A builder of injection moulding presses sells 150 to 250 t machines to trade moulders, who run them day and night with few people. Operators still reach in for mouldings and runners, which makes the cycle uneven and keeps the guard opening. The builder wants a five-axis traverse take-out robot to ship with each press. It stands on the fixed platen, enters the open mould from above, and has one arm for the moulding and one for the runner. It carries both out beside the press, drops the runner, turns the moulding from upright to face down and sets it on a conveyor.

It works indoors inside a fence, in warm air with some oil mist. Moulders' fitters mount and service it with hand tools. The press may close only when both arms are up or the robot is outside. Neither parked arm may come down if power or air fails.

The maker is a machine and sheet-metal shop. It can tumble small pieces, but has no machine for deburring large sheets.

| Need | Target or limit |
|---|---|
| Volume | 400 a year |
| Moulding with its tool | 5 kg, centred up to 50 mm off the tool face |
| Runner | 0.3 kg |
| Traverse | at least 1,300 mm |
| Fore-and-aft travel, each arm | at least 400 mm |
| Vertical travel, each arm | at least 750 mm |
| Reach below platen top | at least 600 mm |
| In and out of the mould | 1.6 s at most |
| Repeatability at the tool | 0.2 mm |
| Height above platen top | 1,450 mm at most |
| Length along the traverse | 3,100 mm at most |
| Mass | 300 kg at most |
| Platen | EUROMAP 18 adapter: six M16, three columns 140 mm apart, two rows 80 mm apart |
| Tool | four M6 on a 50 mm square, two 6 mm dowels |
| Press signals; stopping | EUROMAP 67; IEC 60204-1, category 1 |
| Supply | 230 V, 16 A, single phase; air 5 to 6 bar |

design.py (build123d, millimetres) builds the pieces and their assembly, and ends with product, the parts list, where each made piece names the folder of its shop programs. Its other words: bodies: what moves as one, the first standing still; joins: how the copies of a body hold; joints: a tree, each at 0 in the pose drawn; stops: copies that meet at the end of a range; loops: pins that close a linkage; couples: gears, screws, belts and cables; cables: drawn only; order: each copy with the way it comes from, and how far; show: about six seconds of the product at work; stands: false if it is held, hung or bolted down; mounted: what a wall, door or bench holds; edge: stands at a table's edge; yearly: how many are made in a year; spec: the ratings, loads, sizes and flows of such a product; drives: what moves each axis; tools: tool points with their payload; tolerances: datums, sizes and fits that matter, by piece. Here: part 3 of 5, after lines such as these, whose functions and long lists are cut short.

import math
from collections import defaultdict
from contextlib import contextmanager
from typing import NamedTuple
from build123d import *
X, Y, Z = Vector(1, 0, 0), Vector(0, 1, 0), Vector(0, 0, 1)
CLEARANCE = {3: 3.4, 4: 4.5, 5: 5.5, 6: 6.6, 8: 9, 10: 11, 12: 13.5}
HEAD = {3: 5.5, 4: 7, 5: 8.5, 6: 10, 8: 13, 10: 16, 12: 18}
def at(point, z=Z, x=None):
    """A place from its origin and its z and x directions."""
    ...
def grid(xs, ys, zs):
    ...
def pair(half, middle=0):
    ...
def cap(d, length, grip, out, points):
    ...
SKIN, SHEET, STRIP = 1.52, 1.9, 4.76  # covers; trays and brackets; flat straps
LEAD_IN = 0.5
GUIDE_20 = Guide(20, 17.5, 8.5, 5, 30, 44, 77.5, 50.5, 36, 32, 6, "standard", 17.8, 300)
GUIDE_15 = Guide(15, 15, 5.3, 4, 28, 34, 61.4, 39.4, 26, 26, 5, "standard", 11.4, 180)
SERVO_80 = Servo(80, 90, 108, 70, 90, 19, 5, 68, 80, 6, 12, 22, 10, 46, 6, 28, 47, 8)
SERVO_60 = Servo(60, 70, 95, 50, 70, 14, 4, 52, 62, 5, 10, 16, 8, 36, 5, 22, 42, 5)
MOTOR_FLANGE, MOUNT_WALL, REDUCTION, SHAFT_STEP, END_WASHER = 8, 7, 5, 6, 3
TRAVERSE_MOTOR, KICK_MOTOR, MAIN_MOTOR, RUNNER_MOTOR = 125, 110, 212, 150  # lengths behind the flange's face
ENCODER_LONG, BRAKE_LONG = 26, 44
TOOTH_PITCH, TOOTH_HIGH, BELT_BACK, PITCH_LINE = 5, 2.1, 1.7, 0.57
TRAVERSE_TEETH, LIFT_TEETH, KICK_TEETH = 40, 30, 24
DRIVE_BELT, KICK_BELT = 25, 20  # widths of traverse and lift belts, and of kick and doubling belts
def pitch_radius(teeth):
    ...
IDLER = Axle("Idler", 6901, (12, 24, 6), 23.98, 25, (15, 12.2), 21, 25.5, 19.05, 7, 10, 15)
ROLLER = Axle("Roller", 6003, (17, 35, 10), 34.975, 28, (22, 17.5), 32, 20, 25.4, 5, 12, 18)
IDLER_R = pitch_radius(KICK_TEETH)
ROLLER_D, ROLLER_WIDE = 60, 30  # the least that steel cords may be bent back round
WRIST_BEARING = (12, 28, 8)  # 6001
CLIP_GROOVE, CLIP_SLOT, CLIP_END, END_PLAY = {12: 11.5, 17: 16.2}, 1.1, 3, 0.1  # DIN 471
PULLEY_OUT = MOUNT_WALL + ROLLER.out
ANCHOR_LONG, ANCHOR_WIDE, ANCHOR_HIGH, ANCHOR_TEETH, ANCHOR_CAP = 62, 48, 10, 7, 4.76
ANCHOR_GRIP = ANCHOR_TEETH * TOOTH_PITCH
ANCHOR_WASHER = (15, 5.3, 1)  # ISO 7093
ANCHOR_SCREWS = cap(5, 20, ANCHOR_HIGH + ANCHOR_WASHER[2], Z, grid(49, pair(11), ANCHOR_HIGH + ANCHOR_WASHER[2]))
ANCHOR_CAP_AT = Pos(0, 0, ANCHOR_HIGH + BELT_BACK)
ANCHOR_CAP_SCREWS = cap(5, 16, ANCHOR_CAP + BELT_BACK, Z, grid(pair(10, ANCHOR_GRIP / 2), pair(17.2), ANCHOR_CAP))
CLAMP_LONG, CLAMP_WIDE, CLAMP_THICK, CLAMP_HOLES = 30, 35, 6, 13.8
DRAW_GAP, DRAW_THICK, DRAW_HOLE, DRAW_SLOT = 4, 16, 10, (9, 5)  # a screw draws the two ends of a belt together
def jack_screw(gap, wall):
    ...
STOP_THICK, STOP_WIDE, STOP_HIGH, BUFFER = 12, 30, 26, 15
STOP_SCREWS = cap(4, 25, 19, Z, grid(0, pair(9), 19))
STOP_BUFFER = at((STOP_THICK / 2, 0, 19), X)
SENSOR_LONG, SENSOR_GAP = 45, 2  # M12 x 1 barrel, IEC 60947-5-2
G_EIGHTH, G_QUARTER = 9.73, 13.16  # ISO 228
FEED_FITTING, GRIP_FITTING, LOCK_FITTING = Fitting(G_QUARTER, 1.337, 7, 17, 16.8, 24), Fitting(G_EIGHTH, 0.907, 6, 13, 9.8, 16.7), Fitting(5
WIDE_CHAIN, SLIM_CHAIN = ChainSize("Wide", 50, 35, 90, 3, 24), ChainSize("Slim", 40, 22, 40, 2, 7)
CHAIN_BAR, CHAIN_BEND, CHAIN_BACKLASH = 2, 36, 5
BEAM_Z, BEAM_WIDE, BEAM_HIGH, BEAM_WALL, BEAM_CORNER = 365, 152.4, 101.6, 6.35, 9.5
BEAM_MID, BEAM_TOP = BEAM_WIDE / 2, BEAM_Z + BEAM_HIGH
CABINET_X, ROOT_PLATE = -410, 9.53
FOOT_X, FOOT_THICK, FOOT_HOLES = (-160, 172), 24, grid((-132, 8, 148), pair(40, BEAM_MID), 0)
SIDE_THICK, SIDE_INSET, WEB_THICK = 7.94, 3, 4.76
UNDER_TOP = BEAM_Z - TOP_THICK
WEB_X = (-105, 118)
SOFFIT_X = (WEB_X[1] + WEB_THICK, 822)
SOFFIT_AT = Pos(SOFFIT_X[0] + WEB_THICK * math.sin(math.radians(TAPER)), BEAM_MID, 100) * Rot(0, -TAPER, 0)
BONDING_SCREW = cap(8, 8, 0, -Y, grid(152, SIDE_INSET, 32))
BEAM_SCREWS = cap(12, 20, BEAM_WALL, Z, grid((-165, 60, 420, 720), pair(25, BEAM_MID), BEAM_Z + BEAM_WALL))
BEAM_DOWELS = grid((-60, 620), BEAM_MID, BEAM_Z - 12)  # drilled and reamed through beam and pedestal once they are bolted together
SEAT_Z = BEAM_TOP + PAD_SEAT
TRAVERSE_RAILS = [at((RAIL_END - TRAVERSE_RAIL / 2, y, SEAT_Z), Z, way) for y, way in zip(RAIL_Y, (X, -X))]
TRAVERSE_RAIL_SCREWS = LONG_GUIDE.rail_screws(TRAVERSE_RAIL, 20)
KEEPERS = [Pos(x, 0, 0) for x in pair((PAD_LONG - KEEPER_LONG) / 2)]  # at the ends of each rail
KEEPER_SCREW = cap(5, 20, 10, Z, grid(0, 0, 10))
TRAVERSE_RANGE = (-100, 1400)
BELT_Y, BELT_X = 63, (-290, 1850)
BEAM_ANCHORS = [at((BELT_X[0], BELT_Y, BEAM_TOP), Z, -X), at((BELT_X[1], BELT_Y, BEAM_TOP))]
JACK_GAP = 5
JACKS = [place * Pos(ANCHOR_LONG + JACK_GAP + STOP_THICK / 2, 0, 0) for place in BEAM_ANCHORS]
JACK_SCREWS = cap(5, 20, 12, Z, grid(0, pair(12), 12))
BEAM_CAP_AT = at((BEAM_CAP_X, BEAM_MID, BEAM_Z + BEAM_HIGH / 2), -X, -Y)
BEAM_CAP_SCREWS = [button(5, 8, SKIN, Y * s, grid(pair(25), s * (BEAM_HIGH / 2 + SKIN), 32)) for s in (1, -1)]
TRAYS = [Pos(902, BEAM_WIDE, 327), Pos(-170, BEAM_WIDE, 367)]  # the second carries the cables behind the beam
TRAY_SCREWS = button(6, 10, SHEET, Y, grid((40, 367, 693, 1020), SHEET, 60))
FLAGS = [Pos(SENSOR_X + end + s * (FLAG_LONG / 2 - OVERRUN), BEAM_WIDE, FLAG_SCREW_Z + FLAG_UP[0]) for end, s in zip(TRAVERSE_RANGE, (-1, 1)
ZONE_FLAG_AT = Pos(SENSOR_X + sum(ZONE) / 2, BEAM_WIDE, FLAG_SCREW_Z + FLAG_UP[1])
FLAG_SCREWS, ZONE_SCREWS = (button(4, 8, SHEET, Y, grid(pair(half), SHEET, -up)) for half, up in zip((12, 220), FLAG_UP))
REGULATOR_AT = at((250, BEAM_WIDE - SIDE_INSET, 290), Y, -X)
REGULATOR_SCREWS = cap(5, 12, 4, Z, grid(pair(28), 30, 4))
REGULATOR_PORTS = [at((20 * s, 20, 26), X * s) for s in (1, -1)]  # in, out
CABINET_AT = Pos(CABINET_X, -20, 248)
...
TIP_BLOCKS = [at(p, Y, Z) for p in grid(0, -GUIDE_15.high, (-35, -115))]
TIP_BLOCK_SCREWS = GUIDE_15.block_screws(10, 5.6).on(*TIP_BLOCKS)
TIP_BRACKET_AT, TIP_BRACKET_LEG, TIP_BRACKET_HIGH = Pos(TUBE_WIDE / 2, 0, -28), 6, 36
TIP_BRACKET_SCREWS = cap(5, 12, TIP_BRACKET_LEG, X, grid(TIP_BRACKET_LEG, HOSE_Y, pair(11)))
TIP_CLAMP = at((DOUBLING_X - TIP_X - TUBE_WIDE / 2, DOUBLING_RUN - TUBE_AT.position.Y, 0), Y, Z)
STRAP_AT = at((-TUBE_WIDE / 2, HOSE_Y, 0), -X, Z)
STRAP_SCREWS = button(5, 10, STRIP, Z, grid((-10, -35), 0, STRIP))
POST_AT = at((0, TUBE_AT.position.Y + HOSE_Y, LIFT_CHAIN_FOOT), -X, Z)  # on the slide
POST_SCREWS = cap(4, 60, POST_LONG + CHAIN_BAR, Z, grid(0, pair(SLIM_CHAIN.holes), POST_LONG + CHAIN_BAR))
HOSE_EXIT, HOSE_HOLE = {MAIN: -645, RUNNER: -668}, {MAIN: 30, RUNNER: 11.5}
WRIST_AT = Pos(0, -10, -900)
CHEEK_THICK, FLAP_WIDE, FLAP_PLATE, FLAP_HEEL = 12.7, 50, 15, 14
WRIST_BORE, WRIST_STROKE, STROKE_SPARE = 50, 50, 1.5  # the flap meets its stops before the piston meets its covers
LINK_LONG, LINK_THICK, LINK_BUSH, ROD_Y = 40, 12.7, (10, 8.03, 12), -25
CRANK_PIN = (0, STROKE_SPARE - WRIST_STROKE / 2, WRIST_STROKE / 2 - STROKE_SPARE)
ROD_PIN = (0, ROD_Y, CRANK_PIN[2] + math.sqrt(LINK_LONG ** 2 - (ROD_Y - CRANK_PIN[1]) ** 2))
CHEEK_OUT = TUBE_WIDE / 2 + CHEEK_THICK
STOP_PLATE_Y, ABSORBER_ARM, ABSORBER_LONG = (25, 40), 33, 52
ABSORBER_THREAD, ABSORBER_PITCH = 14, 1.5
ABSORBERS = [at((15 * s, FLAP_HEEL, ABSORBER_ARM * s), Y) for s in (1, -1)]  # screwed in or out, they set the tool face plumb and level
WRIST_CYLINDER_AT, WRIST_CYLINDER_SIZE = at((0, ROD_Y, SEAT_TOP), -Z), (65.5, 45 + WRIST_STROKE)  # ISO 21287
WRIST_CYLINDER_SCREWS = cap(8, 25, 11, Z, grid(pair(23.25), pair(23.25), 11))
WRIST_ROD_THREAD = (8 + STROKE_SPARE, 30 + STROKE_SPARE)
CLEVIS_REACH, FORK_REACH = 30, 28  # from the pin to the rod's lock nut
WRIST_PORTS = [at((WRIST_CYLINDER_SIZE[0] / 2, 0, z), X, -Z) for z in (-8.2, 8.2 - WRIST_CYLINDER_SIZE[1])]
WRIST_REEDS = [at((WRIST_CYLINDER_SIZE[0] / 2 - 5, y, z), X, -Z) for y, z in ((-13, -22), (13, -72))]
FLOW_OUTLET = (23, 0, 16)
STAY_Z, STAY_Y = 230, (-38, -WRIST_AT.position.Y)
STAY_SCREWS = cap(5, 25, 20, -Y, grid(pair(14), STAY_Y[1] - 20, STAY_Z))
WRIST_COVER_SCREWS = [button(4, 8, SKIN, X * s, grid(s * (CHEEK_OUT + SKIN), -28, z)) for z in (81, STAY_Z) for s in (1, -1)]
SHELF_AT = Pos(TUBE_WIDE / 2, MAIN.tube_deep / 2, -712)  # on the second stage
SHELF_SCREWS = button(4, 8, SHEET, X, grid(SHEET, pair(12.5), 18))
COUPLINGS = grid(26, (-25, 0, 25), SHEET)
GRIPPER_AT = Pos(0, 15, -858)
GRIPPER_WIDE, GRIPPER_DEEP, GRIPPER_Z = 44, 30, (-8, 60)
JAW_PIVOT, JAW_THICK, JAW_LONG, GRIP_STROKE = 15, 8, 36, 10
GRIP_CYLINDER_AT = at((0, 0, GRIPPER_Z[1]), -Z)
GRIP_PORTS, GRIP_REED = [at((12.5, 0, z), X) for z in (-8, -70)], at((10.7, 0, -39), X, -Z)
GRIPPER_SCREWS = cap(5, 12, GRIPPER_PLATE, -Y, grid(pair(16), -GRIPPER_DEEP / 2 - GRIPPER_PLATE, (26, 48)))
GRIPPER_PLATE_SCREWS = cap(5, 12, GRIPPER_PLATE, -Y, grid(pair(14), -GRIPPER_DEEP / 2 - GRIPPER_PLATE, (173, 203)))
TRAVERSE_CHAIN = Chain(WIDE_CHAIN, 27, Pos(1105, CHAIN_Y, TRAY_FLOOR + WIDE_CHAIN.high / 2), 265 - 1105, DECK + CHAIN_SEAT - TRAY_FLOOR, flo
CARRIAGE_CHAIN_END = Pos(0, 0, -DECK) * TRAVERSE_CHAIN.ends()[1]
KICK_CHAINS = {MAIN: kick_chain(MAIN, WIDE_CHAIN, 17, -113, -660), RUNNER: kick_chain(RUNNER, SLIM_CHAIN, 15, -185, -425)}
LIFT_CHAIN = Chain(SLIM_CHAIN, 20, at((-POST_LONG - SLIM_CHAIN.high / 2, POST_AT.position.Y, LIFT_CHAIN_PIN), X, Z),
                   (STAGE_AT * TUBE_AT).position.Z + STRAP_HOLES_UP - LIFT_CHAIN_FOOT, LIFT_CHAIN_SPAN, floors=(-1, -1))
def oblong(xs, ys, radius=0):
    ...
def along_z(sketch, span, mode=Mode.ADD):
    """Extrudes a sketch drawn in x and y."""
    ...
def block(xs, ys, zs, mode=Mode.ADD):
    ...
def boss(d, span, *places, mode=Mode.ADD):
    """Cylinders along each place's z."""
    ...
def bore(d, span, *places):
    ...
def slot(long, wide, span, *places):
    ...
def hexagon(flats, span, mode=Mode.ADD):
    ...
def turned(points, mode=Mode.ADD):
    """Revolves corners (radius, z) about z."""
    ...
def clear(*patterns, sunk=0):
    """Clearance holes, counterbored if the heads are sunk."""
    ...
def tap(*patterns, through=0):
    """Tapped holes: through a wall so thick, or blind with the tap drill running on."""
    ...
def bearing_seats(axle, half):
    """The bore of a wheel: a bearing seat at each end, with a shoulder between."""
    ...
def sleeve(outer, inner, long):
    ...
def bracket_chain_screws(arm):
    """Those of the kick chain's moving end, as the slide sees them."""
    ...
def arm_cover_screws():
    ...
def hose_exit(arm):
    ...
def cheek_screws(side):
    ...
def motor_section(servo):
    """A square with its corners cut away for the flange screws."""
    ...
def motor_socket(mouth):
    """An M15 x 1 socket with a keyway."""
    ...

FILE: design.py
def make_motor_stator(servo, long):
    face = -servo.reducer_long
    with BuildPart() as stator:
        along_z(oblong(pair(servo.frame / 2), pair(servo.frame / 2), 5), (face - MOTOR_FLANGE, face))
        along_z(motor_section(servo), (face - long, face))
        boss(servo.motor_pilot, (face, face + 3))
        motor_socket(servo.plugs(long)[0])
        clear(servo.motor_screws())
        bore(servo.motor_shaft + 0.1, (face - 15, face + 3))
        bore(0.6 * servo.frame + 1, (face - long + 9.9, face - 14.9))
    return stator.part


def make_motor_rotor(servo, long):
    face = -servo.reducer_long
    with BuildPart() as rotor:
        boss(servo.motor_shaft, (face - 15, face + 30))
        boss(0.6 * servo.frame, (face - long + 10, face - 15))
    return rotor.part


def make_motor_brake(servo, long):
    end = ENCODER_LONG - servo.reducer_long - long
    with BuildPart() as brake:
        along_z(motor_section(servo), (end, end + BRAKE_LONG - 1))
        boss(0.85 * servo.frame, (end, end + BRAKE_LONG))
    return brake.part


def make_motor_encoder(servo, long):
    end, w = -servo.reducer_long - long, servo.frame / 2
    with BuildPart() as encoder:
        along_z(oblong((3 - w, w), pair(w - 3), 16), (end, end + ENCODER_LONG))
        chamfer(encoder.edges().group_by(Axis.Z)[0], 4)
        motor_socket(servo.plugs(long)[1])
        bore(HEAD[servo.motor_screw] + 1.5, (0, long), *servo.motor_screws().seats)
    return encoder.part


def make_servo_plug():
    with BuildPart() as plug:
        turned([(0, 0), (6, 0), (6, -2), (9.5, -3), (9.5, -9), (7.5, -9), (7.5, -4), (0, -4)])
        block((3, 5), pair(1), (-7, -4))  # key
    return plug.part


def make_reducer_case(servo):
    back, w = -servo.reducer_long, pair(servo.body / 2)
    with BuildPart() as case:
        boss(servo.pilot, (0, 3))
        boss(servo.body, (back, 0))
        along_z(oblong(w, w, 5), (back, back + 40))
        bore(servo.shaft + SHAFT_STEP + 0.1, (-20, 3))
        bore(servo.frame - 16, (-45, -20))
        bore(servo.motor_shaft + 14.1, (back, -45))
        bore(servo.motor_shaft + 18, (back, back + 18))
        bore(servo.motor_pilot + 0.04, (back, back + 4))
        bore(7, (0, servo.body), *servo.hub_screw().seats)
        tap(servo.motor_screws(), through=12)
        tap(servo.face_screws(), through=servo.tapped)
    return case.part


def make_reducer_input(servo):
    back = -servo.reducer_long
    with BuildPart() as sun:
        boss(servo.motor_shaft + 14, (back + 5, -45.1))
        boss(12, (-45.1, -26))
        bore(servo.motor_shaft, (back, back + 32))
        block((0, servo.motor_shaft + 7), pair(0.75), (back, back + 32), Mode.SUBTRACT)  # the clamp hub's slit
        clear(servo.hub_screw())
        bore(6, (0, 20), *servo.hub_screw().seats)
        tap(servo.hub_screw(), through=20)
    return sun.part


def key_seat(servo):
    return at((servo.shaft / 2 - 0.6 * servo.key, 0, (servo.shoulder + servo.shaft_long) / 2), X, Z)

def make_reducer_output(servo):
    with BuildPart() as carrier:
        boss(servo.shaft, (-21, servo.shaft_long))
        chamfer(carrier.edges().sort_by(Axis.Z)[-1], LEAD_IN)
        boss(servo.shaft + SHAFT_STEP, (-21, servo.shoulder))
        boss(servo.frame - 17, (-44.9, -20.1))
        tap(servo.end_screw())
        bore(12.4, (-45, -25))
        slot(servo.key_long, servo.key, (0, servo.key), key_seat(servo))  # DIN 6885
    return carrier.part


def make_key(servo):
    with BuildPart() as key:
        with BuildSketch():
            SlotOverall(servo.key_long, servo.key)
        extrude(amount=servo.key)
    return key.part


def make_end_washer(servo):
    return sleeve(servo.shaft + SHAFT_STEP, CLEARANCE[servo.end_thread], END_WASHER)


def toothed_rim(teeth, wide):
    tips = pitch_radius(teeth) - PITCH_LINE
    with BuildSketch(mode=Mode.PRIVATE) as rim:
        Circle(tips)
        with PolarLocations(tips - 0.55, teeth):
            Circle(1.6, mode=Mode.SUBTRACT)
    along_z(rim.sketch, pair(wide / 2 - 1.5))
    for s in (1, -1):
        boss(2 * tips + 4.4, (s * (wide / 2 - 1.5), s * wide / 2))


def make_pulley(servo, teeth, belt):
    hub = servo.shoulder - PULLEY_OUT, servo.hub_end - PULLEY_OUT
    with BuildPart() as pulley:
        toothed_rim(teeth, belt + 5)
        boss(servo.shaft + 14, hub)
        bore(servo.shaft + 0.02, hub)
        block((0, servo.shaft / 2 + 0.4 * servo.key + 0.3), pair(servo.key / 2 + 0.01), hub, Mode.SUBTRACT)
    return pulley.part


def make_toothed_idler(axle, teeth, belt):
    with BuildPart() as idler:
        toothed_rim(teeth, belt + 5)
        bearing_seats(axle, (belt + 5) / 2)
    return idler.part


def make_belt_run(long, wide):
    """The straight run of an open belt."""
    with BuildPart() as belt:
        block((0, long), pair(wide / 2), (0, BELT_BACK))
        with Locations(*grid([end + way * (k + 0.5) * TOOTH_PITCH for end, way in ((0, 1), (long, -1)) for k in range(ANCHOR_TEETH)], 0, -TOOTH_HIGH / 2)):
            Box(3.2, wide, TOOTH_HIGH)
    return belt.part


def make_belt_bight(rollers, pulleys, teeth, wide):
    """The part of an open belt that is lifted round rollers and pulley, and travels along the run"""
    lift = ROLLER_D / 2 + BELT_BACK
    wheels = [(Vector(rollers[1], lift), -lift), *[(Vector(centre), pitch_radius(teeth) - PITCH_LINE) for centre in pulleys], (Vector(rollers[0], lift), -lift)]
    angles = [90, *[math.degrees(math.atan2((b - a).Y, (b - a).X) - math.acos((r - s) / (b - a).length)) for (a, r), (b, s) in zip(wheels, wheels[1:])], 90]
    with BuildPart() as belt:
        with BuildSketch(Plane.XZ):
            with BuildLine():
                ends = []
                for out in (0, BELT_BACK):
                    arcs = []
                    for (centre, r), start, end in zip(wheels, angles, angles[1:]):
                        sweep = (end - start) % 360 - 360 * (r < 0)
                        arcs.append(CenterArc(centre, abs(r + out), start + 180 * (r < 0), sweep))
                    for a, b in zip(arcs, arcs[1:]):
                        Line(a @ 1, b @ 0)
                    ends.append((arcs[0] @ 0, arcs[-1] @ 1))
                for a, b in zip(*ends):
                    Line(a, b)
            make_face()
        extrude(amount=wide / 2, both=True)
        block((rollers[0] + 6, rollers[1] - 6), pair(wide / 2), (0, BELT_BACK + 0.5))
        block((rollers[0] - lift, rollers[1] + lift), pair(wide), (-1, BELT_BACK + 0.02), Mode.SUBTRACT)
    return belt.part


def make_belt_loop(centres, pulled):
    a, b = Vector(-PITCH_LINE, -pulled[0] * PITCH_LINE), Vector(centres + PITCH_LINE, -pulled[1] * PITCH_LINE)
    with BuildPart() as belt:
        with BuildSketch(Plane.XZ):
            SlotCenterPoint((a + b) / 2, b, 2 * (IDLER_R + BELT_BACK))
            SlotCenterPoint((a + b) / 2, b, 2 * IDLER_R, mode=Mode.SUBTRACT)
        extrude(amount=KICK_BELT / 2, both=True)
    return belt.part


def chain_link(size, bars):
    p, r, w = size.pitch, size.high / 2, size.wide / 2
    hole, pin = at((0, 0, 0), Y), at((p, 0, 0), Y)
    for s in (1, -1):
        outer, inner = (s * w, s * (w - size.cheek)), (s * (w - size.cheek - 0.2), s * (w - 2 * size.cheek))
        boss(size.high, outer, hole)
        block((0, p - r - 0.3), outer, pair(r))
        block((r + 0.3, p - r - 0.3), (outer[0], inner[1]), pair(r))
        block((r + 0.3, p), inner, pair(r))
        boss(size.high, inner, pin)
        boss(r - 0.4, (inner[0], outer[0]), pin)
        bore(r, outer, hole)
    for s in bars:
        block(pair(0.32 * p, p / 2), pair(w - 2 * size.cheek), (s * r, s * (r - CHAIN_BAR)))


def make_chain_link(size):
    with BuildPart() as link:
        chain_link(size, (1, -1))
    return link.part


def make_chain_end(size):
    with BuildPart() as link:
        chain_link(size, (-1,))
        clear(size.screws())
        with Locations(*grid(pair(0.22 * size.pitch, size.pitch / 2), [size.wide * k / 8 for k in range(-2, 3)], -size.high / 2)):  # for the cable ties
            Box(4, 2, 2 * CHAIN_BAR, mode=Mode.SUBTRACT)
    return link.part


# ---------------------------------------------------------------- pneumatics and electrics

def make_wrist_cylinder():
    wide, long = WRIST_CYLINDER_SIZE
    with BuildPart() as barrel:
        along_z(oblong(pair(wide / 2), pair(wide / 2), 5), (-long, 0))
        bore(16.05, (-18, 0))
        bore(WRIST_BORE, (-28 - WRIST_STROKE, -18))
        tap(WRIST_CYLINDER_SCREWS, through=16)
        bore(G_EIGHTH, (-5, 0), *WRIST_PORTS)
        for x, y, _ in (place.position for place in WRIST_REEDS):  # switch grooves
            block((x, wide / 2), pair(2, y), (-long, 0), Mode.SUBTRACT)
    return barrel.part


def make_wrist_piston():
    face = STROKE_SPARE - WRIST_STROKE - 18
    with BuildPart() as rod:
        boss(WRIST_BORE - 0.1, (face - 10, face))
        boss(16, (face, WRIST_ROD_THREAD[0]))
        boss(12, WRIST_ROD_THREAD)
    return rod.part


def make_shock_absorber():
    """Its nose is the stop."""
    with BuildPart() as absorber:
        boss(10, (0, 2))
        boss(ABSORBER_THREAD, (2, ABSORBER_LONG - 5))
        hexagon(10, (ABSORBER_LONG - 5, ABSORBER_LONG))
    return absorber.part


def make_gripper_cylinder():
    with BuildPart() as barrel:
        turned([(4.03, 20), (11, 20), (11, 0), (13.5, 0), (13.5, -16), (10.7, -16), (10.7, -62), (13.5, -62), (13.5, -78), (8, -78), (8, -92), (0, -92),
                (0, -40 - GRIP_STROKE), (10, -40 - GRIP_STROKE), (10, -28), (4.03, -28)])
        bore(G_EIGHTH, (-7, 0), *GRIP_PORTS)
        bore(15.5, (0, 2), *GRIP_PORTS)
    return barrel.part


def make_gripper_piston():
    with BuildPart() as rod:
        boss(19.9, (-40 - GRIP_STROKE, -28 - GRIP_STROKE))
        boss(8, (-28 - GRIP_STROKE, 44))
    return rod.part


def make_lock_cylinder():
    with BuildPart() as barrel:
        turned([(5.03, 16), (8, 16), (8, 0), (10, 0), (10, -40), (0, -40), (0, -30), (8, -30), (8, -24 + LOCK_STROKE), (5.03, -24 + LOCK_STROKE)])
        bore(LOCK_FITTING.thread, (-6, 0), LOCK_PORT)
        bore(12, (0, 2), LOCK_PORT)
    return barrel.part


def make_lock_piston():
    with BuildPart() as rod:
        boss(15.9, (-30, -24))
        boss(10, (-24, LOCK_REACH))
        chamfer(rod.edges().sort_by(Axis.Z)[-1], 1.5)
    return rod.part


def make_flow_control():
    with BuildPart() as valve:
        boss(G_EIGHTH, (-4.5, 0))
        boss(14, (0, 23))
        hexagon(12, (23, 26))
        boss(8, (26, 32))  # needle
        boss(12, (0, FLOW_OUTLET[0]), at((0, 0, FLOW_OUTLET[2]), X))
    return valve.part


def make_push_in_fitting(size):
    with BuildPart() as fitting:
        boss(size.thread, (-size.long, 0))
        hexagon(size.flats, (0, 5))
        boss(size.body, (0, size.high))
    return fitting.part


def make_tool_coupling():
    with BuildPart() as coupling:
        boss(12, (-16, 0))
        hexagon(17, (0, 6))
        boss(14, (6, 20))
        bore(8, (-16, 20))
    return coupling.part


def make_reed_switch(barrel=0, band=0):
    with BuildPart() as switch:
        block(pair(11), pair(2), (0, 5))
        if barrel:  # its band round a round cylinder
            boss(barrel + 1.6, pair(4, band), at((0, 0, -barrel / 2), X))
            bore(barrel, pair(4, band), at((0, 0, -barrel / 2), X))
            block(pair(11), pair(2), (-1, 0.1), Mode.SUBTRACT)
    return switch.part


def make_proximity_switch():
    with BuildPart() as switch:
        boss(12, (0, SENSOR_LONG - 5))
        boss(10, (SENSOR_LONG - 5, SENSOR_LONG))
    return switch.part


def make_pressure_switch():
    with BuildPart() as switch:
        turned([(0, -35), (11, -35), (11, 0), (13.5, 0), (13.5, 2, 1), (11, 2), (11, 1), (0, 1)])
    return switch.part


def make_stop_button():
    with BuildPart() as stop:
        turned([(0, -45), (11, -45), (11, 0), (15, 0), (15, 14), (20, 16), (20, 30, 8), (0, 30)])
    return stop.part


def make_main_switch_plate():
    with BuildPart() as plate:
        along_z(oblong(pair(24), pair(24), 2), (0, SWITCH_PLATE))
        boss(29, (0, SWITCH_PLATE + 5))
        along_z(oblong(pair(17), pair(5), 3), (0, SWITCH_PLATE + 20))
        clear(SWITCH_SCREWS)
    return plate.part


def make_main_switch_body():
    with BuildPart() as body:
        block(pair(21.5), pair(21.5), (-SWITCH_DEEP, -SHEET))
        boss(8, (-SHEET, 0))
        tap(SWITCH_SCREWS, through=12)
    return body.part


def make_round_socket():
    with BuildPart() as socket:
        turned([(0, -18), (11, -18), (11, 0), (15, 0), (15, 3), (12, 3), (12, 16), (9.5, 16), (9.5, 3), (0, 3)])
        block((8, 10), pair(1), (3, 16))  # key
        boss(2, (3, 12), *PolarLocations(4.5, 3).locations)
    return socket.part


def make_signal_socket(shell, rings):
    """rings: the radius and number of each ring of female contacts."""
    with BuildPart() as socket:
        turned([(0, -18), (11, -18), (11, 0), (15, 0), (15, 3), (shell / 2, 3), (shell / 2, 16), (0, 16)])
        block((shell / 2 - 1.5, shell / 2), pair(1), (5, 16), Mode.SUBTRACT)  # keyway
        bore(1.2, (8, 16), *[place for ring in rings for place in PolarLocations(*ring).locations])
    return socket.part


def make_press_socket():
    with BuildPart() as socket:
        along_z(oblong(pair(52), pair(28), 4), (0, 4))
        along_z(oblong(pair(40), pair(21), 4), (4, 27))
        block(pair(36), pair(17), (15, 27), Mode.SUBTRACT)
        clear(PRESS_SOCKET_SCREWS)
    return socket.part


def make_cable_entry():
    with BuildPart() as frame:
        along_z(oblong(pair(98), pair(22), 4), (0, 20))
        bore(11, (0, 20), *map(Pos, ENTRY_HOLES))
        clear(ENTRY_SCREWS)
    return frame.part


def make_fan():
    with BuildPart() as fan:
        along_z(oblong(pair(40), pair(40), 4), (-25, 0))
        bore(76, (-25, 0))
        boss(32, (-25, -3))
        block(pair(39), pair(2), (-25, -22))
        with Locations(*[place * Pos(0, 0, -12) * Rot(35, 0, 0) for place in PolarLocations(24, 7).locations]):
            Box(24, 15, 1.2)
        tap(FAN_SCREWS, through=25)
    return fan.part


def cased(size):
    """A case on two mounting lugs."""
    wide, high, deep = size
    along_z(oblong(pair(wide / 2), pair(high / 2), 2), (0, deep))
    block(pair(min(12, wide / 2 - 2)), pair(high / 2 + 11), (0, 3))
    clear(gear_screws(size))


def make_servo_drive(size):
    wide, high, deep = size
    with BuildPart() as drive:
        cased(size)
        with Locations(*grid(-wide / 2, 0, [12 + 10 * k for k in range(9)])):  # heat sink
            Box(24, high, 7, mode=Mode.SUBTRACT)
        for ys in ((48, 62), (12, 38), (-20, 0), (-62, -30)):  # display; control, encoder and power sockets
            block(pair(12), ys, (deep - 2, deep), Mode.SUBTRACT)
    return drive.part


def make_switchgear(size):
    """A unit with a row of terminals along its upper and lower edge."""
    wide, high, deep = size
    with BuildPart() as unit:
        cased(size)
        for s in (1, -1):
            block(pair(wide / 2), (s * high / 2, s * (high / 2 - 12)), (deep - 12, deep), Mode.SUBTRACT)
            bore(5, (-15, -12), *[Pos(0, s * (high / 2 - 6), deep) * p for p in GridLocations(9, 0, int(wide / 10), 1).locations])
    return unit.part


def make_braking_resistor():
    with BuildPart() as resistor:
        cased(RESISTOR_SIZE)
        with Locations(*grid((-12, -4, 4, 12), 0, RESISTOR_SIZE[2])):
            Box(4, RESISTOR_SIZE[1], 4, mode=Mode.SUBTRACT)
    return resistor.part


def make_valve_terminal():
    wide, long, high = VALVES_SIZE
    with BuildPart() as valves:
        cased(VALVES_SIZE)
        with Locations(*grid(0, [y + VALVE_PITCH / 2 for y in VALVE_Y[:-1]], high)):
            Box(wide, 1, 60, mode=Mode.SUBTRACT)
        bore(6, (-2, 0), *map(Pos, grid(-10, VALVE_Y[:3], high) + grid(10, VALVE_Y[:2] + VALVE_Y[3:], high) + [(-24, VALVE_Y[0], high)]))  # push-in outlets and gauge port
        bore(10, (-2, 0), Pos(-24, VALVE_Y[-1], high))  # supply
        boss(6, (-1, 3), Pos(24, VALVE_Y[0], high))  # bleeds the wrist's check valves
    return valves.part


def make_vacuum_ejector():
    with BuildPart() as ejector:
        along_z(oblong(pair(11), (-8, 60), 2), (0, 11))
        along_z(oblong(pair(11), (8, 60), 2), (0, 28))
        boss(14, (60, 90), at((0, 0, 14), Y))  # silencer
        bore(5, (0, 11))
    return ejector.part


def make_filter_regulator():
    upright = at((0, 0, 26), Y)
    with BuildPart() as unit:
        along_z(oblong(pair(36), (20, 40), 3), (0, 4))
        block(pair(20), (0, 40), (0, 46))
        boss(36, (-75, 0), upright)
        boss(10, (-90, -75), upright)
        boss(30, (40, 70), upright)
        boss(38, (46, 64), Pos(0, 20, 0))  # gauge
        bore(G_QUARTER, (-10, 0), *REGULATOR_PORTS)
        clear(REGULATOR_SCREWS)
    return unit.part


# ---------------------------------------------------------------- assembly, step by step

PLACES, BODIES, ORDER = defaultdict(list), defaultdict(list), []
JOINS, JOINTS, STOPS, COUPLES, LOOPS, DRIVES, CABLES = [], [], [], [], [], [], []
BENCHES = [ORDER]


class Link(NamedTuple):
    """A body, and the coordinates in which pieces are placed on it. On side -1 all places are mirrored in y about base."""
    body: str
    base: Vector = Vector()
    side: int = 1
    frame: Location = Pos()

    def inside(self, place=Pos(), body=None):
        return self._replace(frame=self.frame * place, body=body or self.body)

    def way(self, direction):
        v = (Location((0, 0, 0), self.frame.orientation) * Pos(direction)).position
        return Vector(v.X, self.side * v.Y, v.Z)

    def point(self, point=(0, 0, 0)):
        p = (self.frame * Pos(Vector(point))).position
        return self.base + Vector(p.X, self.side * p.Y, p.Z)

    def copy(self, piece, place=Pos(), flip=False):
        """flip: the piece is symmetric in z, and is turned over for the mirrored side."""
        here = self.inside(place)
        PLACES[piece].append(at(here.point(), here.way(Z) * (self.side if flip else 1), here.way(X)))
        BODIES[self.body].append(f"{piece}-{len(PLACES[piece])}")
        return BODIES[self.body][-1]

    def step(self, names, way, travel):
        BENCHES[-1].append({"put": names, "from": listed(self.way(way)), "travel": travel} if BENCHES[-1] else {"put": names})

    def put(self, piece, place=Pos(), way=Z, travel=60, flip=False):
        """One copy, which comes from way in its own coordinates."""
        name = self.copy(piece, place, flip)
        self.inside(place).step([name], way, travel)
        return name

    def lay(self, piece, place, how="threaded"):
        BENCHES[-1].append({"put": [self.copy(piece, place)], "in_place": how})
        return BODIES[self.body][-1]

    def screw(self, *patterns, travel=10):
        for screws in patterns:
            names = [self.copy(f"{screws.kind} screw M{screws.d}x{screws.length}", seat) for seat in screws.seats]
            self.inside(screws.seats[0]).step(names, Z, screws.length + travel)

    def bolt(self, piece, place, *patterns, way=Z, travel=40, flip=False):
        name = self.put(piece, place, way, travel, flip)
        self.inside(place).screw(*patterns)
        return name

    def clinch(self, sheet, *patterns):
        """Presses the nuts for these screws into the back of a sheet."""
        for screws in patterns:
            places = [seat * at((0, 0, -screws.grip - SHEET), -Z) for seat in screws.seats]
            nuts = [self.copy("Clinch nut", place) for place in places]
            self.inside(places[0]).step(nuts, Z, 5)
            join("press", sheet, *nuts)

    def put_with_nuts(self, piece, place, *patterns, way=Z):
        with self.inside(place).bench(piece.lower(), way, 60):
            name = self.put(piece, place)
            self.clinch(name, *patterns)
        return name

    def joint(self, name, kind, place=Pos(), axis=Z, body=None, **words):
        """A new body on this one, in the coordinates of place."""
        child = self.inside(place, body or name)
        JOINTS.append({"name": name, "type": kind, "on": self.body, "moves": child.body, "at": listed(child.point(words.pop("point", (0, 0, 0)))), "axis": listed(child.way(axis)), **words})
        return child

    def spin(self, contact, travel, radius):
        """Degrees about z for each mm that a belt, touching on the side contact, goes along travel."""
        return round(math.degrees(contact.cross(travel).dot(self.way(Z)) / radius), 4)

    @contextmanager
    def bench(self, name, way, travel):
        """What is put inside is built aside and fitted as one."""
        BENCHES.append([])
        yield
        steps = BENCHES.pop()
        BENCHES[-1].append({"group": name, "steps": steps})
        self.step(["@" + name], way, travel)


def listed(vector):
    return [round(v, 4) + 0 for v in vector]


def join(how, first, *others):
    JOINS.extend([first, other, how] for other in others)


def fit_bearing(size, wheel, axle, place, housing):
    """The outer ring is pressed in; the inner one slides on its shaft."""
    rings = wheel.copy(f"Bearing {size} outer ring", place), axle.copy(f"Bearing {size} inner ring", place)
    wheel.inside(place).step(list(rings), Z, 20)
    join("press", rings[0], housing)


def fit_idler(link, name, piece, axle, place, pin):
    """A wheel with its bearings and their sleeve, pushed onto its pin and held by a circlip. Gives its body and its copy."""
    wheel, still, inner = link.joint(name, "hinge", place), link.inside(place), axle.span / 2 - axle.size[2]
    with wheel.bench(name, Z, 50):
        copy = wheel.put(piece)
        fit_bearing(axle.bearing, wheel, still, at((0, 0, -inner), -Z), copy)
        still.put(f"{axle.name} spacer", Pos(0, 0, -inner), travel=25)
        fit_bearing(axle.bearing, wheel, still, Pos(0, 0, inner), copy)
    join("snap", still.put(f"Circlip {axle.size[0]}", Pos(0, 0, axle.span / 2 + END_PLAY + 0.05), travel=20), pin)
    return wheel, copy


def fit_stud_idler(link, name, piece, axle, place):
    return fit_idler(link, name, piece, axle, place * Pos(0, 0, axle.out), link.put(f"{axle.name} stud", place, travel=25))


def fit_servo(link, name, servo, motor, long, pulley):
    """Reducer, pulley and motor on link's z. Gives the pulley's body and copy, and the motor's stator and rotor."""
    link = Link(link.body, frame=at(link.point(), link.way(Z), link.way(X)))  # bought units aren't mirrored
    output, rotor = link.joint(f"{name} pulley", "hinge"), link.joint(f"{name} rotor", "hinge", point=(0, 0, -servo.reducer_long))
    gearing = [part.copy(f"Reducer {servo.frame} {piece}") for part, piece in ((link, "case"), (rotor, "input"), (output, "output"))]
    link.step(gearing, -Z, 90)
    link.screw(servo.face_screws())
    output.put(f"Key {servo.key}", key_seat(servo), travel=10)
    wheel = output.put(pulley, Pos(0, 0, PULLEY_OUT), travel=40)
    output.put(f"End washer M{servo.end_thread}", Pos(0, 0, servo.hub_end), travel=10)
    output.screw(servo.end_screw())
    unit = [link.copy(f"{motor} stator"), rotor.copy(f"{motor} rotor"), link.copy(f"{motor} encoder"), *([link.copy(f"{motor} brake")] if "lift" in name else [])]
    link.step(unit, -Z, 40)
    link.screw(servo.motor_screws(), travel=long)
    rotor.screw(servo.hub_screw(), travel=servo.body / 2)
    join("clamp", gearing[1], unit[1])
    for mouth in servo.plugs(long):
        link.put("Servo plug", at(mouth, X), travel=15)
    COUPLES.append({"follows": rotor.body, "drive": output.body, "ratio": REDUCTION, "between": gearing[1:], "unit": True})
    return output, wheel, unit[:2]


def servo_drive(joint, motor, torque, teeth, brake=False):
    force = round(torque * REDUCTION * 1000 / pitch_radius(teeth) * 0.95)
    DRIVES.append({"joint": joint, "by": motor, "rated": force, "peak": round(2.5 * force), "speed": 3000 / 60 / REDUCTION * teeth * TOOTH_PITCH, "brake": brake})


def omega_couples(joint, pulley, teeth, rollers, run, bight, contact, travel):
    """The pulley's teeth roll along the anchored belt; the rollers run the other way on its back."""
    wheel, copy, _ = pulley
    COUPLES.append({"follows": wheel.body, "drive": joint, "ratio": wheel.spin(contact, travel, pitch_radius(teeth)), "between": [copy, run], "belt": bight})
    for roller, roller_copy in rollers:
        COUPLES.append({"follows": roller.body, "drive": wheel.body, "between": [roller_copy, copy], "belt": bight, "crossed": True})


def fit_anchor(link, place, way=Z):
    link.put("Belt anchor", place, way, 80)
    for seat in ANCHOR_SCREWS.seats:
        link.put("Large washer M5", place * seat * Pos(0, 0, -ANCHOR_WASHER[2]), travel=10)
    link.screw(ANCHOR_SCREWS.on(place))


def fit_draw_screw(link, middle, gap, long):
    """Along z through the two blocks that hold a belt's ends."""
    half = CLAMP_LONG + gap / 2
    link.screw(cap(5, long, 2 * half, Z, grid(0, 0, half)).on(middle))
    link.put("Nut M5", middle * at((0, 0, -half), -Z), travel=15)


def fit_stop(link, place):
    link.bolt("Stop block", place, STOP_SCREWS)
    return link.put("Buffer 15", place * STOP_BUFFER, travel=12)


def fit_sensor(link, piece, place, nut_at, way=Z):
    link.put(piece, place, way, SENSOR_LONG + 5)
    link.put("Thin nut M12", place * at((0, 0, nut_at), way), travel=35)


def fit_in_panel(link, piece, place, thick):
    link.put(piece, place, travel=50)
    link.put("Panel nut", place * at((0, 0, -thick), -Z), travel=50)


def fit_chain(name, chain, fixed, moving):
    """Gives the bodies of its links from the fixed to the moving end."""
    places, ends, headings = chain.places(), chain.ends(), [0, *chain.headings()]
    fixed.lay(f"{chain.size.name} cable chain end", ends[0], "opened")  # the links are snapped together and the chain is laid in whole
    links = [fixed.inside(places[0])]
    for k, place in enumerate(places[1:-1], 1):
        bend, back = headings[k] - headings[k - 1], CHAIN_BACKLASH if k > 1 else 0
        links.append(fixed.inside(body=links[-1].body).joint(f"{name} {k}", "hinge", place, Y * -fixed.side, range=[round(-back - bend, 2), round(CHAIN_BEND - bend, 2)], limp=True))
        links[-1].lay(f"{chain.size.name} cable chain link", Pos(), "opened")
    fixed.inside(body=moving.body).lay(f"{chain.size.name} cable chain end", ends[1], "opened")
    links.append(fixed.inside(places[-1], moving.body))
    LOOPS.append({"between": [links[-2].body, moving.body], "at": listed(links[-1].point()), "axis": listed(links[-1].way(Y))})
    return links


def weld_pedestal():
    foot = frame.put("Pedestal foot")
    webs = [frame.put("Pedestal web", Pos(x, BEAM_MID, FOOT_THICK)) for x in WEB_X]
    front = frame.put("Pedestal front", Pos(0, SIDE_INSET, 0), -Y)
    back = frame.put("Pedestal back", Pos(0, BEAM_WIDE - SIDE_INSET - SIDE_THICK, 0), Y)
    soffit = frame.put("Pedestal soffit", SOFFIT_AT, X, 800)
    tip = frame.put("Pedestal tip", Pos(SOFFIT_X[1], BEAM_MID, UNDER_TOP), X)
    top = frame.put("Pedestal top", Pos(0, 0, BEAM_Z))
    for side in (front, back):  # MAG fillet welds
        join("weld", side, foot, *webs, soffit, tip, top)
    frame.screw(BONDING_SCREW)


def build_beam():
    with frame.bench("beam", Z, 100):
        join("weld", frame.put("Traverse beam", Pos(0, 0, BEAM_Z)), frame.put("Root plate", Pos(CABINET_X, 0, BEAM_Z), -X), *[frame.put("Rail pad", place) for place in TRAVERSE_RAILS])
    frame.screw(BEAM_SCREWS)
    for point in BEAM_DOWELS:
        join("press", frame.put("Dowel 8x20", Pos(point), travel=120), "Pedestal top-1", "Traverse beam-1")
    for place in TRAVERSE_RAILS:
        frame.bolt("Traverse rail", place, TRAVERSE_RAIL_SCREWS)
    for place in TRAVERSE_BLOCKS[::-1]:
        carriage.put("Traverse block", place, -X, 540)
    for place in [rail * end for rail in TRAVERSE_RAILS for end in KEEPERS]:
        frame.bolt("Rail keeper", place, KEEPER_SCREW)
    for place in BUMPERS:
        frame.bolt("Traverse stop", place, BUMPER_SCREWS)
        frame.put("Buffer 20", place * BUMPER_BUFFER, travel=15)
    for place in BEAM_ANCHORS:
        fit_anchor(frame, place)
    frame.put("Traverse belt", BEAM_ANCHORS[0] * at((ANCHOR_GRIP, 0, ANCHOR_HIGH), Z, -X))
    for place, jack in zip(BEAM_ANCHORS, JACKS):
        frame.bolt("Anchor cap", place * ANCHOR_CAP_AT, ANCHOR_CAP_SCREWS)
        frame.bolt("Jack block", jack, JACK_SCREWS)
        frame.screw(jack_screw(JACK_GAP, STOP_THICK).on(place))
    frame.bolt("Beam end cap", BEAM_CAP_AT, *BEAM_CAP_SCREWS, way=-Z, travel=70)
    for place in FLAGS:
        frame.bolt("Sensor flag", place, FLAG_SCREWS, way=Y)
    frame.bolt("Zone flag", ZONE_FLAG_AT, ZONE_SCREWS, way=Y)
    frame.put_with_nuts("Cable tray", TRAYS[0], WIDE_CHAIN.screws().on(TRAVERSE_CHAIN.ends()[0]), way=Y)
    frame.screw(TRAY_SCREWS.on(TRAYS[0]))
    frame.bolt("Cable tray", TRAYS[1], TRAY_SCREWS, way=Y)
    frame.bolt("Filter regulator", REGULATOR_AT, REGULATOR_SCREWS)
    for port in REGULATOR_PORTS:
        frame.put("Feed fitting", REGULATOR_AT * port, travel=15)


def build_carriage():
    """Gives the kick pulleys."""
    mount = carriage.inside(TRAVERSE_MOUNT_AT)
    with carriage.bench("carriage", Z, 100):
        plate = carriage.put("Carriage plate")
        for point in KICK_DOWELS:
            join("press", carriage.put("Dowel 8x20", Pos(point)), plate)
        carriage.put("Kick beam")
        carriage.bolt("Nut plate", Pos(), KICK_SCREWS, way=Y, travel=120)
        with carriage.bench("kick drives", Z, 150):
            carriage.put("Kick drive mount")
            kicks = [fit_servo(carriage.inside(place), f"{arm.name.lower()} kick", SERVO_60, "Kick motor", KICK_MOTOR, "Kick pulley") for arm, place in zip(ARMS, KICK_SERVOS)]
        carriage.screw(KICK_MOUNT_SCREWS)
        with carriage.bench("traverse drive", Z, 100):
            mount.put("Traverse drive mount")
            drive = fit_servo(mount.inside(TRAVERSE_SERVO), "traverse", SERVO_80, "Traverse motor", TRAVERSE_MOTOR, "Traverse pulley")
            rollers = [fit_stud_idler(mount, f"traverse roller {k}", "Belt roller", ROLLER, Pos(p)) for k, p in enumerate(TRAVERSE_ROLLERS, 1)]
        mount.screw(TRAVERSE_MOUNT_SCREWS)
        for k, (place, end) in enumerate(zip(STRIKERS, TRAVERSE_RANGE), 1):
            STOPS.append({"joint": "traverse", "at": end, "between": [carriage.bolt("Traverse stop", place, BUMPER_SCREWS), f"Buffer 20-{k}"]})
    carriage.screw(CARRIAGE_SCREWS)
    bight = carriage.lay("Traverse belt bight", Pos(DRIVE_X, BELT_Y, BEAM_TOP + ANCHOR_HIGH - DECK))
    omega_couples("traverse", drive, TRAVERSE_TEETH, rollers, "Traverse belt-1", bight, Z, -X)
    servo_drive("traverse", drive[2], 2.39, TRAVERSE_TEETH)
    for piece, place in zip(("Proximity switch", "Interlock switch"), TRAVERSE_SENSORS):
        fit_sensor(carriage, piece, place, -CARRIAGE_THICK - place.position.Z, -Z)
    return kicks


def build_kick_beam(kicks):
    """Gives a buffer at each end."""
    for place in KICK_RAILS:
        carriage.bolt("Kick rail", place, GUIDE_15.rail_screws(KICK_RAIL))
    for arm in ARMS[::-1]:
        for place in KICK_BLOCKS[::-arm.side]:
            slides[arm].put("Kick block", place, X * -arm.side, 800)
    buffers = [fit_stop(carriage, place) for place in KICK_STOPS]
    with carriage.bench("kick idlers", -Y, 60):
        pin = carriage.put("Kick idler pin", KICK_PIN_AT)
        idlers = [fit_idler(carriage, f"{arm.name.lower()} kick idler", "Toothed idler", IDLER, end * Pos(0, 0, PIN_COLLAR + IDLER.span / 2), pin) for arm, end in zip(ARMS, IDLER_BLOCKS)]
        for end in IDLER_BLOCKS:
            carriage.put("Idler block", end, travel=20)
    for end in IDLER_BLOCKS:
        carriage.screw(IDLER_BLOCK_SCREWS.on(end))
        carriage.put("Set screw", end * IDLER_SET_SCREW * Pos(0, 0, PIN_END[0] / 2 + 6), travel=25)
    for arm, (pulley, wheel, motor), (idler, idler_wheel) in zip(ARMS, kicks, idlers):
        joint = f"{arm.name.lower()} kick"
        clamps = [slides[arm].put("Belt clamp", place) for place in kick_clamps(arm)]
        belt = carriage.lay(f"{arm.name} kick belt", at((KICK_AXIS_X, KICK_PIN_Y, arm.belt_z), X))
        for place in kick_clamps(arm):
            slides[arm].put("Belt lug", place)
        COUPLES.append({"follows": pulley.body, "drive": joint, "ratio": pulley.spin(X, -Y, IDLER_R), "between": [wheel, clamps[0]], "belt": belt})
        COUPLES.append({"follows": idler.body, "drive": pulley.body, "between": [idler_wheel, wheel], "belt": belt})
        servo_drive(joint, motor, 1.27, KICK_TEETH)
    carriage.bolt("Kick end cap", KICK_CAP_AT, *KICK_CAP_SCREWS, way=-Z)
    return buffers[::2]


def build_slide(arm, buffer):
    """Gives the lift's drive, rollers and idler."""
    slide, name = slides[arm], arm.name.lower()
    with slide.bench(f"{name} slide", X, 80):
        plate = slide.put(f"{arm.name} slide plate")
        for place in LIFT_BLOCKS:
            slide.put("Lift block", place, -Z)
        slide.screw(LIFT_BLOCK_SCREWS)
        for point in LIFT_MOUNT_DOWELS:
            join("press", slide.put("Dowel 8x20", at(point, X)), plate)
        slide.put("Buffer 15", SLIDE_BUFFER)
        STOPS.append({"joint": f"{name} kick", "at": KICK_RANGES[arm][arm is MAIN], "between": [slide.bolt("Kick striker", STRIKER_AT, STRIKER_SCREWS), buffer]})
        fit_sensor(slide, "Proximity switch", SLIDE_SENSORS[0], SLIDE_THICK)
        fit_sensor(slide, "Interlock switch", SLIDE_SENSORS[1], SLIDE_SENSORS[1].position.X)
    slide.screw(KICK_BLOCK_SCREWS, LUG_SCREWS.on(*kick_clamps(arm)))
    fit_draw_screw(slide, at((DRAW_SCREW_X, sum(LUG_Y) / 2, arm.belt_z), Y), LUG_GAP, 80)
    slide.bolt(f"{arm.name} drive mount", Pos(), LIFT_MOUNT_SCREWS, way=X)
    drive = fit_servo(slide.inside(LIFT_SERVO), f"{name} lift", arm.servo, f"{arm.name} lift motor", arm.motor_long, f"{arm.name} lift pulley")
    servo_drive(f"{name} lift", drive[2], 2.39 if arm is MAIN else 1.27, LIFT_TEETH, brake=True)
    if arm is MAIN:
        rod = slide.joint("drop lock", "slide", LOCK_AT, range=[0, LOCK_STROKE])
        unit = [slide.copy("Lock cylinder", LOCK_AT), rod.copy("Lock piston")]
        slide.step([*unit, slide.copy("Lock reed switch", LOCK_AT * LOCK_REED)], -X, 60)
        slide.put("Lock fitting", LOCK_AT * LOCK_PORT, travel=12)
        slide.bolt("Lock guide", Pos(), LOCK_GUIDE_SCREWS, way=X)
        DRIVES.append({"joint": "drop lock", "by": unit, "rated": 15, "peak": 58, "speed": 100})
    rollers = [fit_stud_idler(slide, f"{name} lift roller {k}", "Belt roller", ROLLER, at(p, X)) for k, p in enumerate(LIFT_ROLLERS, 1)]
    return drive, rollers, fit_stud_idler(slide, f"{name} lift idler", "Lift idler", ROLLER, at(LIFT_IDLER, X))

def build_arm(arm, drive, rollers, idler):
    slide, stage, tube, name = slides[arm], stages[arm], tubes[arm], arm.name.lower()
    anvils = [slide.bolt("Stop block", place, STOP_SCREWS) for place in slide_stops(arm)]
    with stage.bench(f"{name} first stage", Z, 400):
        stage.put(f"{arm.name} first stage")
        stage.bolt("Lift rail", LIFT_RAIL_AT, GUIDE_20.rail_screws(LIFT_RAIL))
        stage.bolt("Tip rail", TIP_RAIL_AT, GUIDE_15.rail_screws(TIP_RAIL))
        (lower, lower_wheel), (upper, upper_wheel) = (fit_stud_idler(stage, f"{name} doubling idler {k}", "Toothed idler", IDLER, at(p, X)) for k, p in enumerate(DOUBLING_STUDS, 1))
        if arm is MAIN:
            stage.bolt("Lock catch", CATCH_AT, CATCH_SCREWS)
    with tube.bench(f"{name} second stage", Z, 950):
        tube.put(f"{arm.name} second stage")
        for place in TIP_BLOCKS:
            tube.put("Tip block", place, -Z)
        tube.screw(TIP_BLOCK_SCREWS)
        tube.bolt("Chain strap", STRAP_AT, STRAP_SCREWS)
        tube.put(f"Grommet {HOSE_HOLE[arm]}", hose_exit(arm), travel=15)
    for place, anvil, end, side in zip(END_PLATES, anvils, (0, arm.stroke), (-1, 1)):
        with stage.inside(place).bench(f"{name} stage end {end}", Z, 40):
            stage.put("Stage end plate", place)
            buffer = stage.put("Buffer 15", place * at((END_BUFFER[0], side * END_BUFFER[1], 0), -Z))
            if not end:
                stage.bolt("Arm flag", ARM_FLAG_AT, ARM_FLAG_SCREW)
        stage.screw(END_SCREWS.on(place))
        STOPS.append({"joint": f"{name} lift", "at": end, "between": [buffer, anvil]})
    ways = list(zip(STAGE_ANCHORS, (Y, Z)))  # the lower one goes in from the side, under the roller
    for place, way in ways:
        fit_anchor(stage, place, way)
    run = stage.lay("Lift belt", STAGE_ANCHORS[0] * at((ANCHOR_GRIP, 0, ANCHOR_HIGH), Z, -X))
    bight = slide.lay("Lift belt bight", at((LIFT_MOUNT_FACE + ROLLER.out, -STAGE_DEEP / 2 - ANCHOR_HIGH, 0), -Y, Z))
    for place, way in ways:
        stage.bolt("Anchor cap", place * ANCHOR_CAP_AT, ANCHOR_CAP_SCREWS, way=way, travel=80)
        stage.screw(jack_screw(ANCHOR_GAP, END_PLATE).on(place))
    omega_couples(f"{name} lift", drive, LIFT_TEETH, rollers, run, bight, slide.way(-Y), -Z)
    COUPLES.append({"follows": idler[0].body, "drive": drive[0].body, "between": [idler[1], drive[1]], "belt": bight})

    carrier, bracket = slide.inside(CARRIER_AT), tube.inside(TIP_BRACKET_AT)
    clamps = [carrier.put("Draw clamp", Pos(x, 0, 0)) for x in CARRIER_CLAMPS]
    tip_clamp = bracket.put("Belt clamp", TIP_CLAMP)
    belt = stage.lay("Doubling belt", at((DOUBLING_X, 0, DOUBLING_Z[0]), Y, Z))
    carrier.bolt("Clamp carrier", Pos(), DRAW_CLAMP_SCREWS.on(*[Pos(x, 0, 0) for x in CARRIER_CLAMPS]))
    fit_draw_screw(carrier, at((sum(CARRIER_CLAMPS) / 2, 0, -DRAW_HOLE), X), DRAW_GAP, 70)
    slide.bolt("Belt arm", BELT_ARM_AT, BELT_ARM_SCREWS, way=-Y, travel=80, flip=True)
    carrier.screw(CARRIER_SCREWS)
    bracket.bolt("Tip bracket", Pos(), TIP_BRACKET_SCREWS, DOUBLING_SCREWS.on(TIP_CLAMP), way=Y, flip=True)
    ratio = upper.spin(stage.way(-Y), Z, IDLER_R)
    COUPLES.append({"follows": upper.body, "drive": f"{name} lift", "ratio": ratio, "between": [upper_wheel, clamps[0]], "belt": belt})
    COUPLES.append({"follows": lower.body, "drive": upper.body, "ratio": 1, "between": [lower_wheel, upper_wheel], "belt": belt})
    COUPLES.append({"follows": f"{name} telescope", "drive": lower.body, "ratio": 1 / ratio, "between": [tip_clamp, lower_wheel], "belt": belt})


def build_wrist():
    cylinder = wrist.inside(WRIST_CYLINDER_AT)
    flap = wrist.joint("wrist flip", "hinge", axis=X, body="wrist flap", range=[0, 90])
    piston = wrist.joint("wrist piston", "slide", axis=-Z, point=WRIST_CYLINDER_AT.position)
    link = flap.joint("wrist link", "hinge", at(CRANK_PIN, X, Vector(ROD_PIN) - Vector(CRANK_PIN)))
    LOOPS.append({"between": [link.body, piston.body], "at": listed(wrist.point(ROD_PIN)), "axis": listed(X)})
    with wrist.bench("wrist", -Z, 100):
        wrist.put("Cylinder seat")
        unit = [cylinder.copy("Wrist cylinder"), piston.copy("Wrist piston", WRIST_CYLINDER_AT)]
        wrist.step(unit + [cylinder.copy("Wrist reed switch", place) for place in WRIST_REEDS], Z, 40)
        cylinder.screw(WRIST_CYLINDER_SCREWS)
        piston.put("Rod nut M12", Pos(ROD_PIN) * Pos(0, 0, CLEVIS_REACH), -Z, 25)
        clevis = piston.put("Wrist clevis", Pos(ROD_PIN), -Z)
        with link.bench("wrist link", -X, 60):
            join("press", link.put("Wrist link"), *[link.put("Link bush", Pos(x, 0, -LINK_BUSH[2] / 2), travel=15) for x in (0, LINK_LONG)])
        join("press", piston.put("Dowel 8x20", at((-10, *ROD_PIN[1:]), X)), clevis)
        plate = flap.put("Wrist flap", way=-Z)
        join("press", flap.put("Dowel 8x40", at((-20, *CRANK_PIN[1:]), X)), plate)
    for side, piece in ((1, "Right wrist cheek"), (-1, "Left wrist cheek")):
        cheek = wrist.bolt(piece, Pos(), *cheek_screws(side)[:2], way=X * side)
        fit_bearing(6001, wrist, flap, at((side * (CHEEK_OUT - WRIST_BEARING[2]), 0, 0), X * side), cheek)
    pin = flap.put("Wrist pin", at((0, 0, 0), X), travel=90)
    flap.put("Set screw", at((18, WRIST_BEARING[0] / 2 + 6, 0), Y), travel=12)
    for side in (1, -1):
        join("snap", flap.put("Circlip 12", at((side * (CHEEK_OUT + END_PLAY + 0.05), 0, 0), X * side), travel=10), pin)
    wrist.bolt("Wrist stop plate", Pos(), cheek_screws(1)[2], cheek_screws(-1)[2], way=Y)
    for place, angle in zip(ABSORBERS, (0, 90)):
        STOPS.append({"joint": "wrist flip", "at": angle, "between": [plate, wrist.put("Shock absorber", place, travel=40)]})
        wrist.put("Thin nut M14", place * Pos(0, 0, STOP_PLATE_Y[1] - FLAP_HEEL), travel=35)
    for port in WRIST_PORTS:
        cylinder.put("Flow control", port)
    wrist.put("Cover stay", Pos(0, 0, STAY_Z), -Y)
    wrist.screw(STAY_SCREWS)
    shelf = tubes[MAIN].inside(SHELF_AT)
    shelf.bolt("Coupling shelf", Pos(), SHELF_SCREWS, way=X)
    for point in COUPLINGS:
        shelf.put("Tool coupling", Pos(point), travel=20)
        shelf.put("Thin nut M12", at((*point[:2], 0), -Z), travel=20)
    DRIVES.append({"joint": "wrist flip", "by": unit, "rated": 20, "peak": 24, "speed": 225})  # the pull at 5 and at 6 bar on the shortest lever


def build_gripper():
    cylinder = gripper.inside(GRIP_CYLINDER_AT)
    piston = gripper.joint("runner grip", "slide", axis=-Z, body="gripper piston", point=GRIP_CYLINDER_AT.position, range=[0, GRIP_STROKE])
    with gripper.bench("gripper", -Z, 100):
        body = gripper.put("Gripper body")
        with gripper.bench("gripper cylinder", Z, 80):
            unit = [cylinder.copy("Gripper cylinder"), piston.copy("Gripper piston", GRIP_CYLINDER_AT)]
            gripper.step([*unit, cylinder.copy("Gripper reed switch", GRIP_REED)], Z, 40)
            piston.put("Thin nut M8", Pos(0, 0, FORK_REACH), -Z, 25)
            join("press", piston.put("Gripper fork", way=-Z), piston.put("Dowel 4x16", at((0, -8, 0), Y)))
        for side, name in ((1, "right jaw"), (-1, "left jaw")):
            jaw = gripper.joint(name, "hinge", at((side * JAW_PIVOT, 0, 0), Z, X * side), Y)
            jaw.put("Gripper jaw", way=X)
            join("press", gripper.put("Dowel 5x30", at((side * JAW_PIVOT, -GRIPPER_DEEP / 2, 0), Y)), body)
            LOOPS.append({"between": [name, piston.body], "type": "slot", "at": listed(gripper.point()), "axis": listed(Y), "along": listed(X)})
        for port in GRIP_PORTS:
            cylinder.put("Push-in fitting", port)
        gripper.bolt("Gripper plate", Pos(), GRIPPER_SCREWS, way=-Y)
    gripper.screw(GRIPPER_PLATE_SCREWS)
    DRIVES.append({"joint": "runner grip", "by": unit, "rated": 130, "peak": 158, "speed": 100})  # the pull at 5 and at 6 bar, which shuts the jaws


def build_cabinet():
    with cabinet.bench("cabinet", -X, 50):
        body = cabinet.put("Cabinet body")
        cabinet.clinch(body, gear_screws(RESISTOR_SIZE).on(RESISTOR_AT))
        shell = body, cabinet.put_with_nuts("Cabinet floor", Pos(), ENTRY_SCREWS.on(ENTRY_AT), way=-Z), cabinet.put("Cabinet roof", Pos(0, 0, CABINET_HIGH - SHEET))
        join("weld", *shell)  # TIG, stitched
        join("weld", cabinet.put("Cabinet doubler", way=-Y, travel=170), *shell)
        join("weld", cabinet.put_with_nuts("Cabinet side", Pos(), PRESS_SOCKET_SCREWS.on(PRESS_SOCKET_AT), way=-X), *shell)
    frame.screw(CABINET_SCREWS, FRAME_EARTH)
    for seat in BACKPLATE_SCREWS.seats:
        backplate.put("Backplate spacer", seat * at((0, 0, -SHEET), -Z))
    with backplate.bench("backplate", Z, 320):
        backplate.bolt("Backplate", Pos(), EARTH_SCREWS)
        for piece, (size, places) in GEAR.items():
            for place in places:
                backplate.bolt(piece, Pos(place), gear_screws(size))
        for point in RELAY_BOARD.holes(-STANDOFF):
            backplate.put("Standoff", RELAY_BOARD_AT * Pos(point))
        backplate.bolt("Relay board", RELAY_BOARD_AT, RELAY_BOARD_SCREWS, RELAY_BOARD.screws())
    backplate.screw(BACKPLATE_SCREWS)
    cabinet.bolt("Fan", FAN_AT, FAN_SCREWS, way=-Z)
    fit_in_panel(cabinet, "Emergency stop button", STOP_BUTTON_AT, SHEET)
    fit_in_panel(cabinet, "Mains socket", MAINS_AT, SHEET)
    cabinet.put("Main switch body", SWITCH_AT, -Z, 20)
    cabinet.bolt("Main switch plate", SWITCH_AT, SWITCH_SCREWS)
    fit_in_panel(cabinet, "Pendant socket", PENDANT_AT, SHEET)
    fit_in_panel(cabinet, "Fence socket", FENCE_AT, SHEET)
    cabinet.bolt("Press socket", PRESS_SOCKET_AT, PRESS_SOCKET_SCREWS)
    cabinet.bolt("Braking resistor", RESISTOR_AT, gear_screws(RESISTOR_SIZE))
    cabinet.put("Grommet 9", RESISTOR_LEAD, travel=15)
    cabinet.bolt("Cable entry", ENTRY_AT, ENTRY_SCREWS)
    with cabinet.bench("door", -Y, 40):
        door = cabinet.put("Cabinet door")
        cabinet.clinch(door, *DOOR_SCREWS)
        cabinet.screw(DOOR_EARTH)
        cabinet.put("Nut M5", DOOR_EARTH.seats[0] * at((0, 0, -SHEET), -Z), travel=15)
    cabinet.screw(*DOOR_SCREWS)


def lay_chains():
    """Gives each chain's links by its name."""
    links = {"traverse chain": fit_chain("traverse chain", TRAVERSE_CHAIN, frame, carriage)}
    frame.screw(WIDE_CHAIN.screws().on(TRAVERSE_CHAIN.ends()[0]), travel=WIDE_CHAIN.high + 10)
    carriage.screw(WIDE_CHAIN.screws(8).on(CARRIAGE_CHAIN_END))
    carriage.put_with_nuts("Kick chain tray", Pos(), *[chain.size.screws().on(chain.ends()[0]) for chain in KICK_CHAINS.values()], way=-Z)
    carriage.screw(KICK_TRAY_SCREWS)
    for arm, chain in KICK_CHAINS.items():
        slide, name = slides[arm], arm.name.lower()
        slide.put_with_nuts(f"{arm.name} chain bracket", Pos(0, 0, arm.bracket_z), bracket_chain_screws(arm), way=-X)
        slide.screw(bracket_screws(arm))
        slide.put("Chain post", POST_AT)
        links[f"{name} lift chain"] = fit_chain(f"{name} lift chain", LIFT_CHAIN, slide, tubes[arm])
        slide.screw(POST_SCREWS.on(POST_AT))
        slide.inside(body=tubes[arm].body).screw(SLIM_CHAIN.screws().on(LIFT_CHAIN.ends()[1]))
        links[f"{name} kick chain"] = fit_chain(f"{name} kick chain", chain, carriage, slide)
        carriage.screw(chain.size.screws().on(chain.ends()[0]), travel=chain.size.high)
        slide.screw(bracket_chain_screws(arm))
    return links


def fit_covers():
    with carriage.bench("hood", Z, 380):
        join("weld", carriage.put("Hood"), carriage.put("Hood front", Pos(0, HOOD_Y[0], 0), -Y))  # TIG, ground flush
        join("clamp", "Hood front-1", carriage.put("Edge grommet", Pos(0, HOOD_Y[0], HOOD_NOTCH), -Z, 15))
        for place in GAUGES:
            fit_in_panel(carriage, "Pressure switch", place, SKIN)
        for place in EJECTORS:
            carriage.bolt("Vacuum ejector", place, EJECTOR_SCREW)
        for point in JUNCTION_BOARD.holes(-STANDOFF):
            carriage.put("Standoff", JUNCTION_AT * Pos(point))
        carriage.bolt("Junction board", JUNCTION_AT, JUNCTION_SCREWS, JUNCTION_BOARD.screws())
    carriage.screw(*HOOD_SCREWS)
    carriage.put_with_nuts("Hood lid", Pos(0, HOOD_Y[1], 0), LID_SCREWS[0], way=Y)
    carriage.screw(*LID_SCREWS)
    for arm in ARMS:
        slides[arm].bolt(f"{arm.name} slide cover", Pos(), *COVER_SCREWS, way=-Y, travel=115)
        stages[arm].put("Arm cover", Pos(0, 0, STAGE_LONG / 2), X, flip=True)
        stages[arm].screw(*arm_cover_screws())
    wrist.bolt("Wrist cover", Pos(), *WRIST_COVER_SCREWS, way=-Y, travel=50)


ARMS = (MAIN, RUNNER)
KICK_RANGES = {MAIN: [MAIN.y - INNERMOST + CLOSEST, MAIN.y - OUTERMOST], RUNNER: [RUNNER.y - INNERMOST, RUNNER.y - OUTERMOST - CLOSEST]}
ASIDE = {MAIN: {"runner kick": KICK_RANGES[RUNNER][0]}, RUNNER: {"main kick": KICK_RANGES[MAIN][1]}}  # the slides share their rails

frame = Link("frame")
cabinet = frame.inside(CABINET_AT)
backplate = cabinet.inside(BACKPLATE_AT)
carriage = frame.joint("traverse", "slide", Pos(0, 0, DECK), X, "carriage", point=(0, BEAM_MID, SEAT_Z - DECK), range=list(TRAVERSE_RANGE))
slides = {arm: Link("carriage", Vector(SLIDE_X, arm.y, DECK), arm.side).joint(f"{arm.name.lower()} kick", "slide", Pos(), Y * -arm.side, f"{arm.name.lower()} slide",
                                                                              point=(-GUIDE_15.high, 0, KICK_HIGH / 2), range=KICK_RANGES[arm], after=ASIDE[arm]) for arm in ARMS}
stages = {arm: slides[arm].joint(f"{arm.name.lower()} lift", "slide", STAGE_AT, -Z, f"{arm.name.lower()} first stage", range=[0, arm.stroke]) for arm in ARMS}
tubes = {arm: stages[arm].joint(f"{arm.name.lower()} telescope", "slide", TUBE_AT, -Z, f"{arm.name.lower()} second stage", range=[0, arm.stroke]) for arm in ARMS}
wrist, gripper = tubes[MAIN].inside(WRIST_AT), tubes[RUNNER].inside(GRIPPER_AT)

weld_pedestal()
build_beam()
KICK_BUFFERS = build_kick_beam(build_carriage())
carriage.bolt("Valve terminal", VALVES_AT, gear_screws(VALVES_SIZE))
for each, lift in [(arm, build_slide(arm, buffer)) for arm, buffer in zip(ARMS, KICK_BUFFERS)]:
    build_arm(each, *lift)
build_wrist()
build_gripper()
build_cabinet()
CHAIN_LINKS = lay_chains()
fit_covers()


# ---------------------------------------------------------------- cables and hoses

class Strand(NamedTuple):
    d: float
    finish: str


POWER, ENCODER, CONTROL, LEAD = Strand(7, "black rubber"), Strand(5, "dark grey plastic"), Strand(8, "black rubber"), Strand(3, "black rubber")
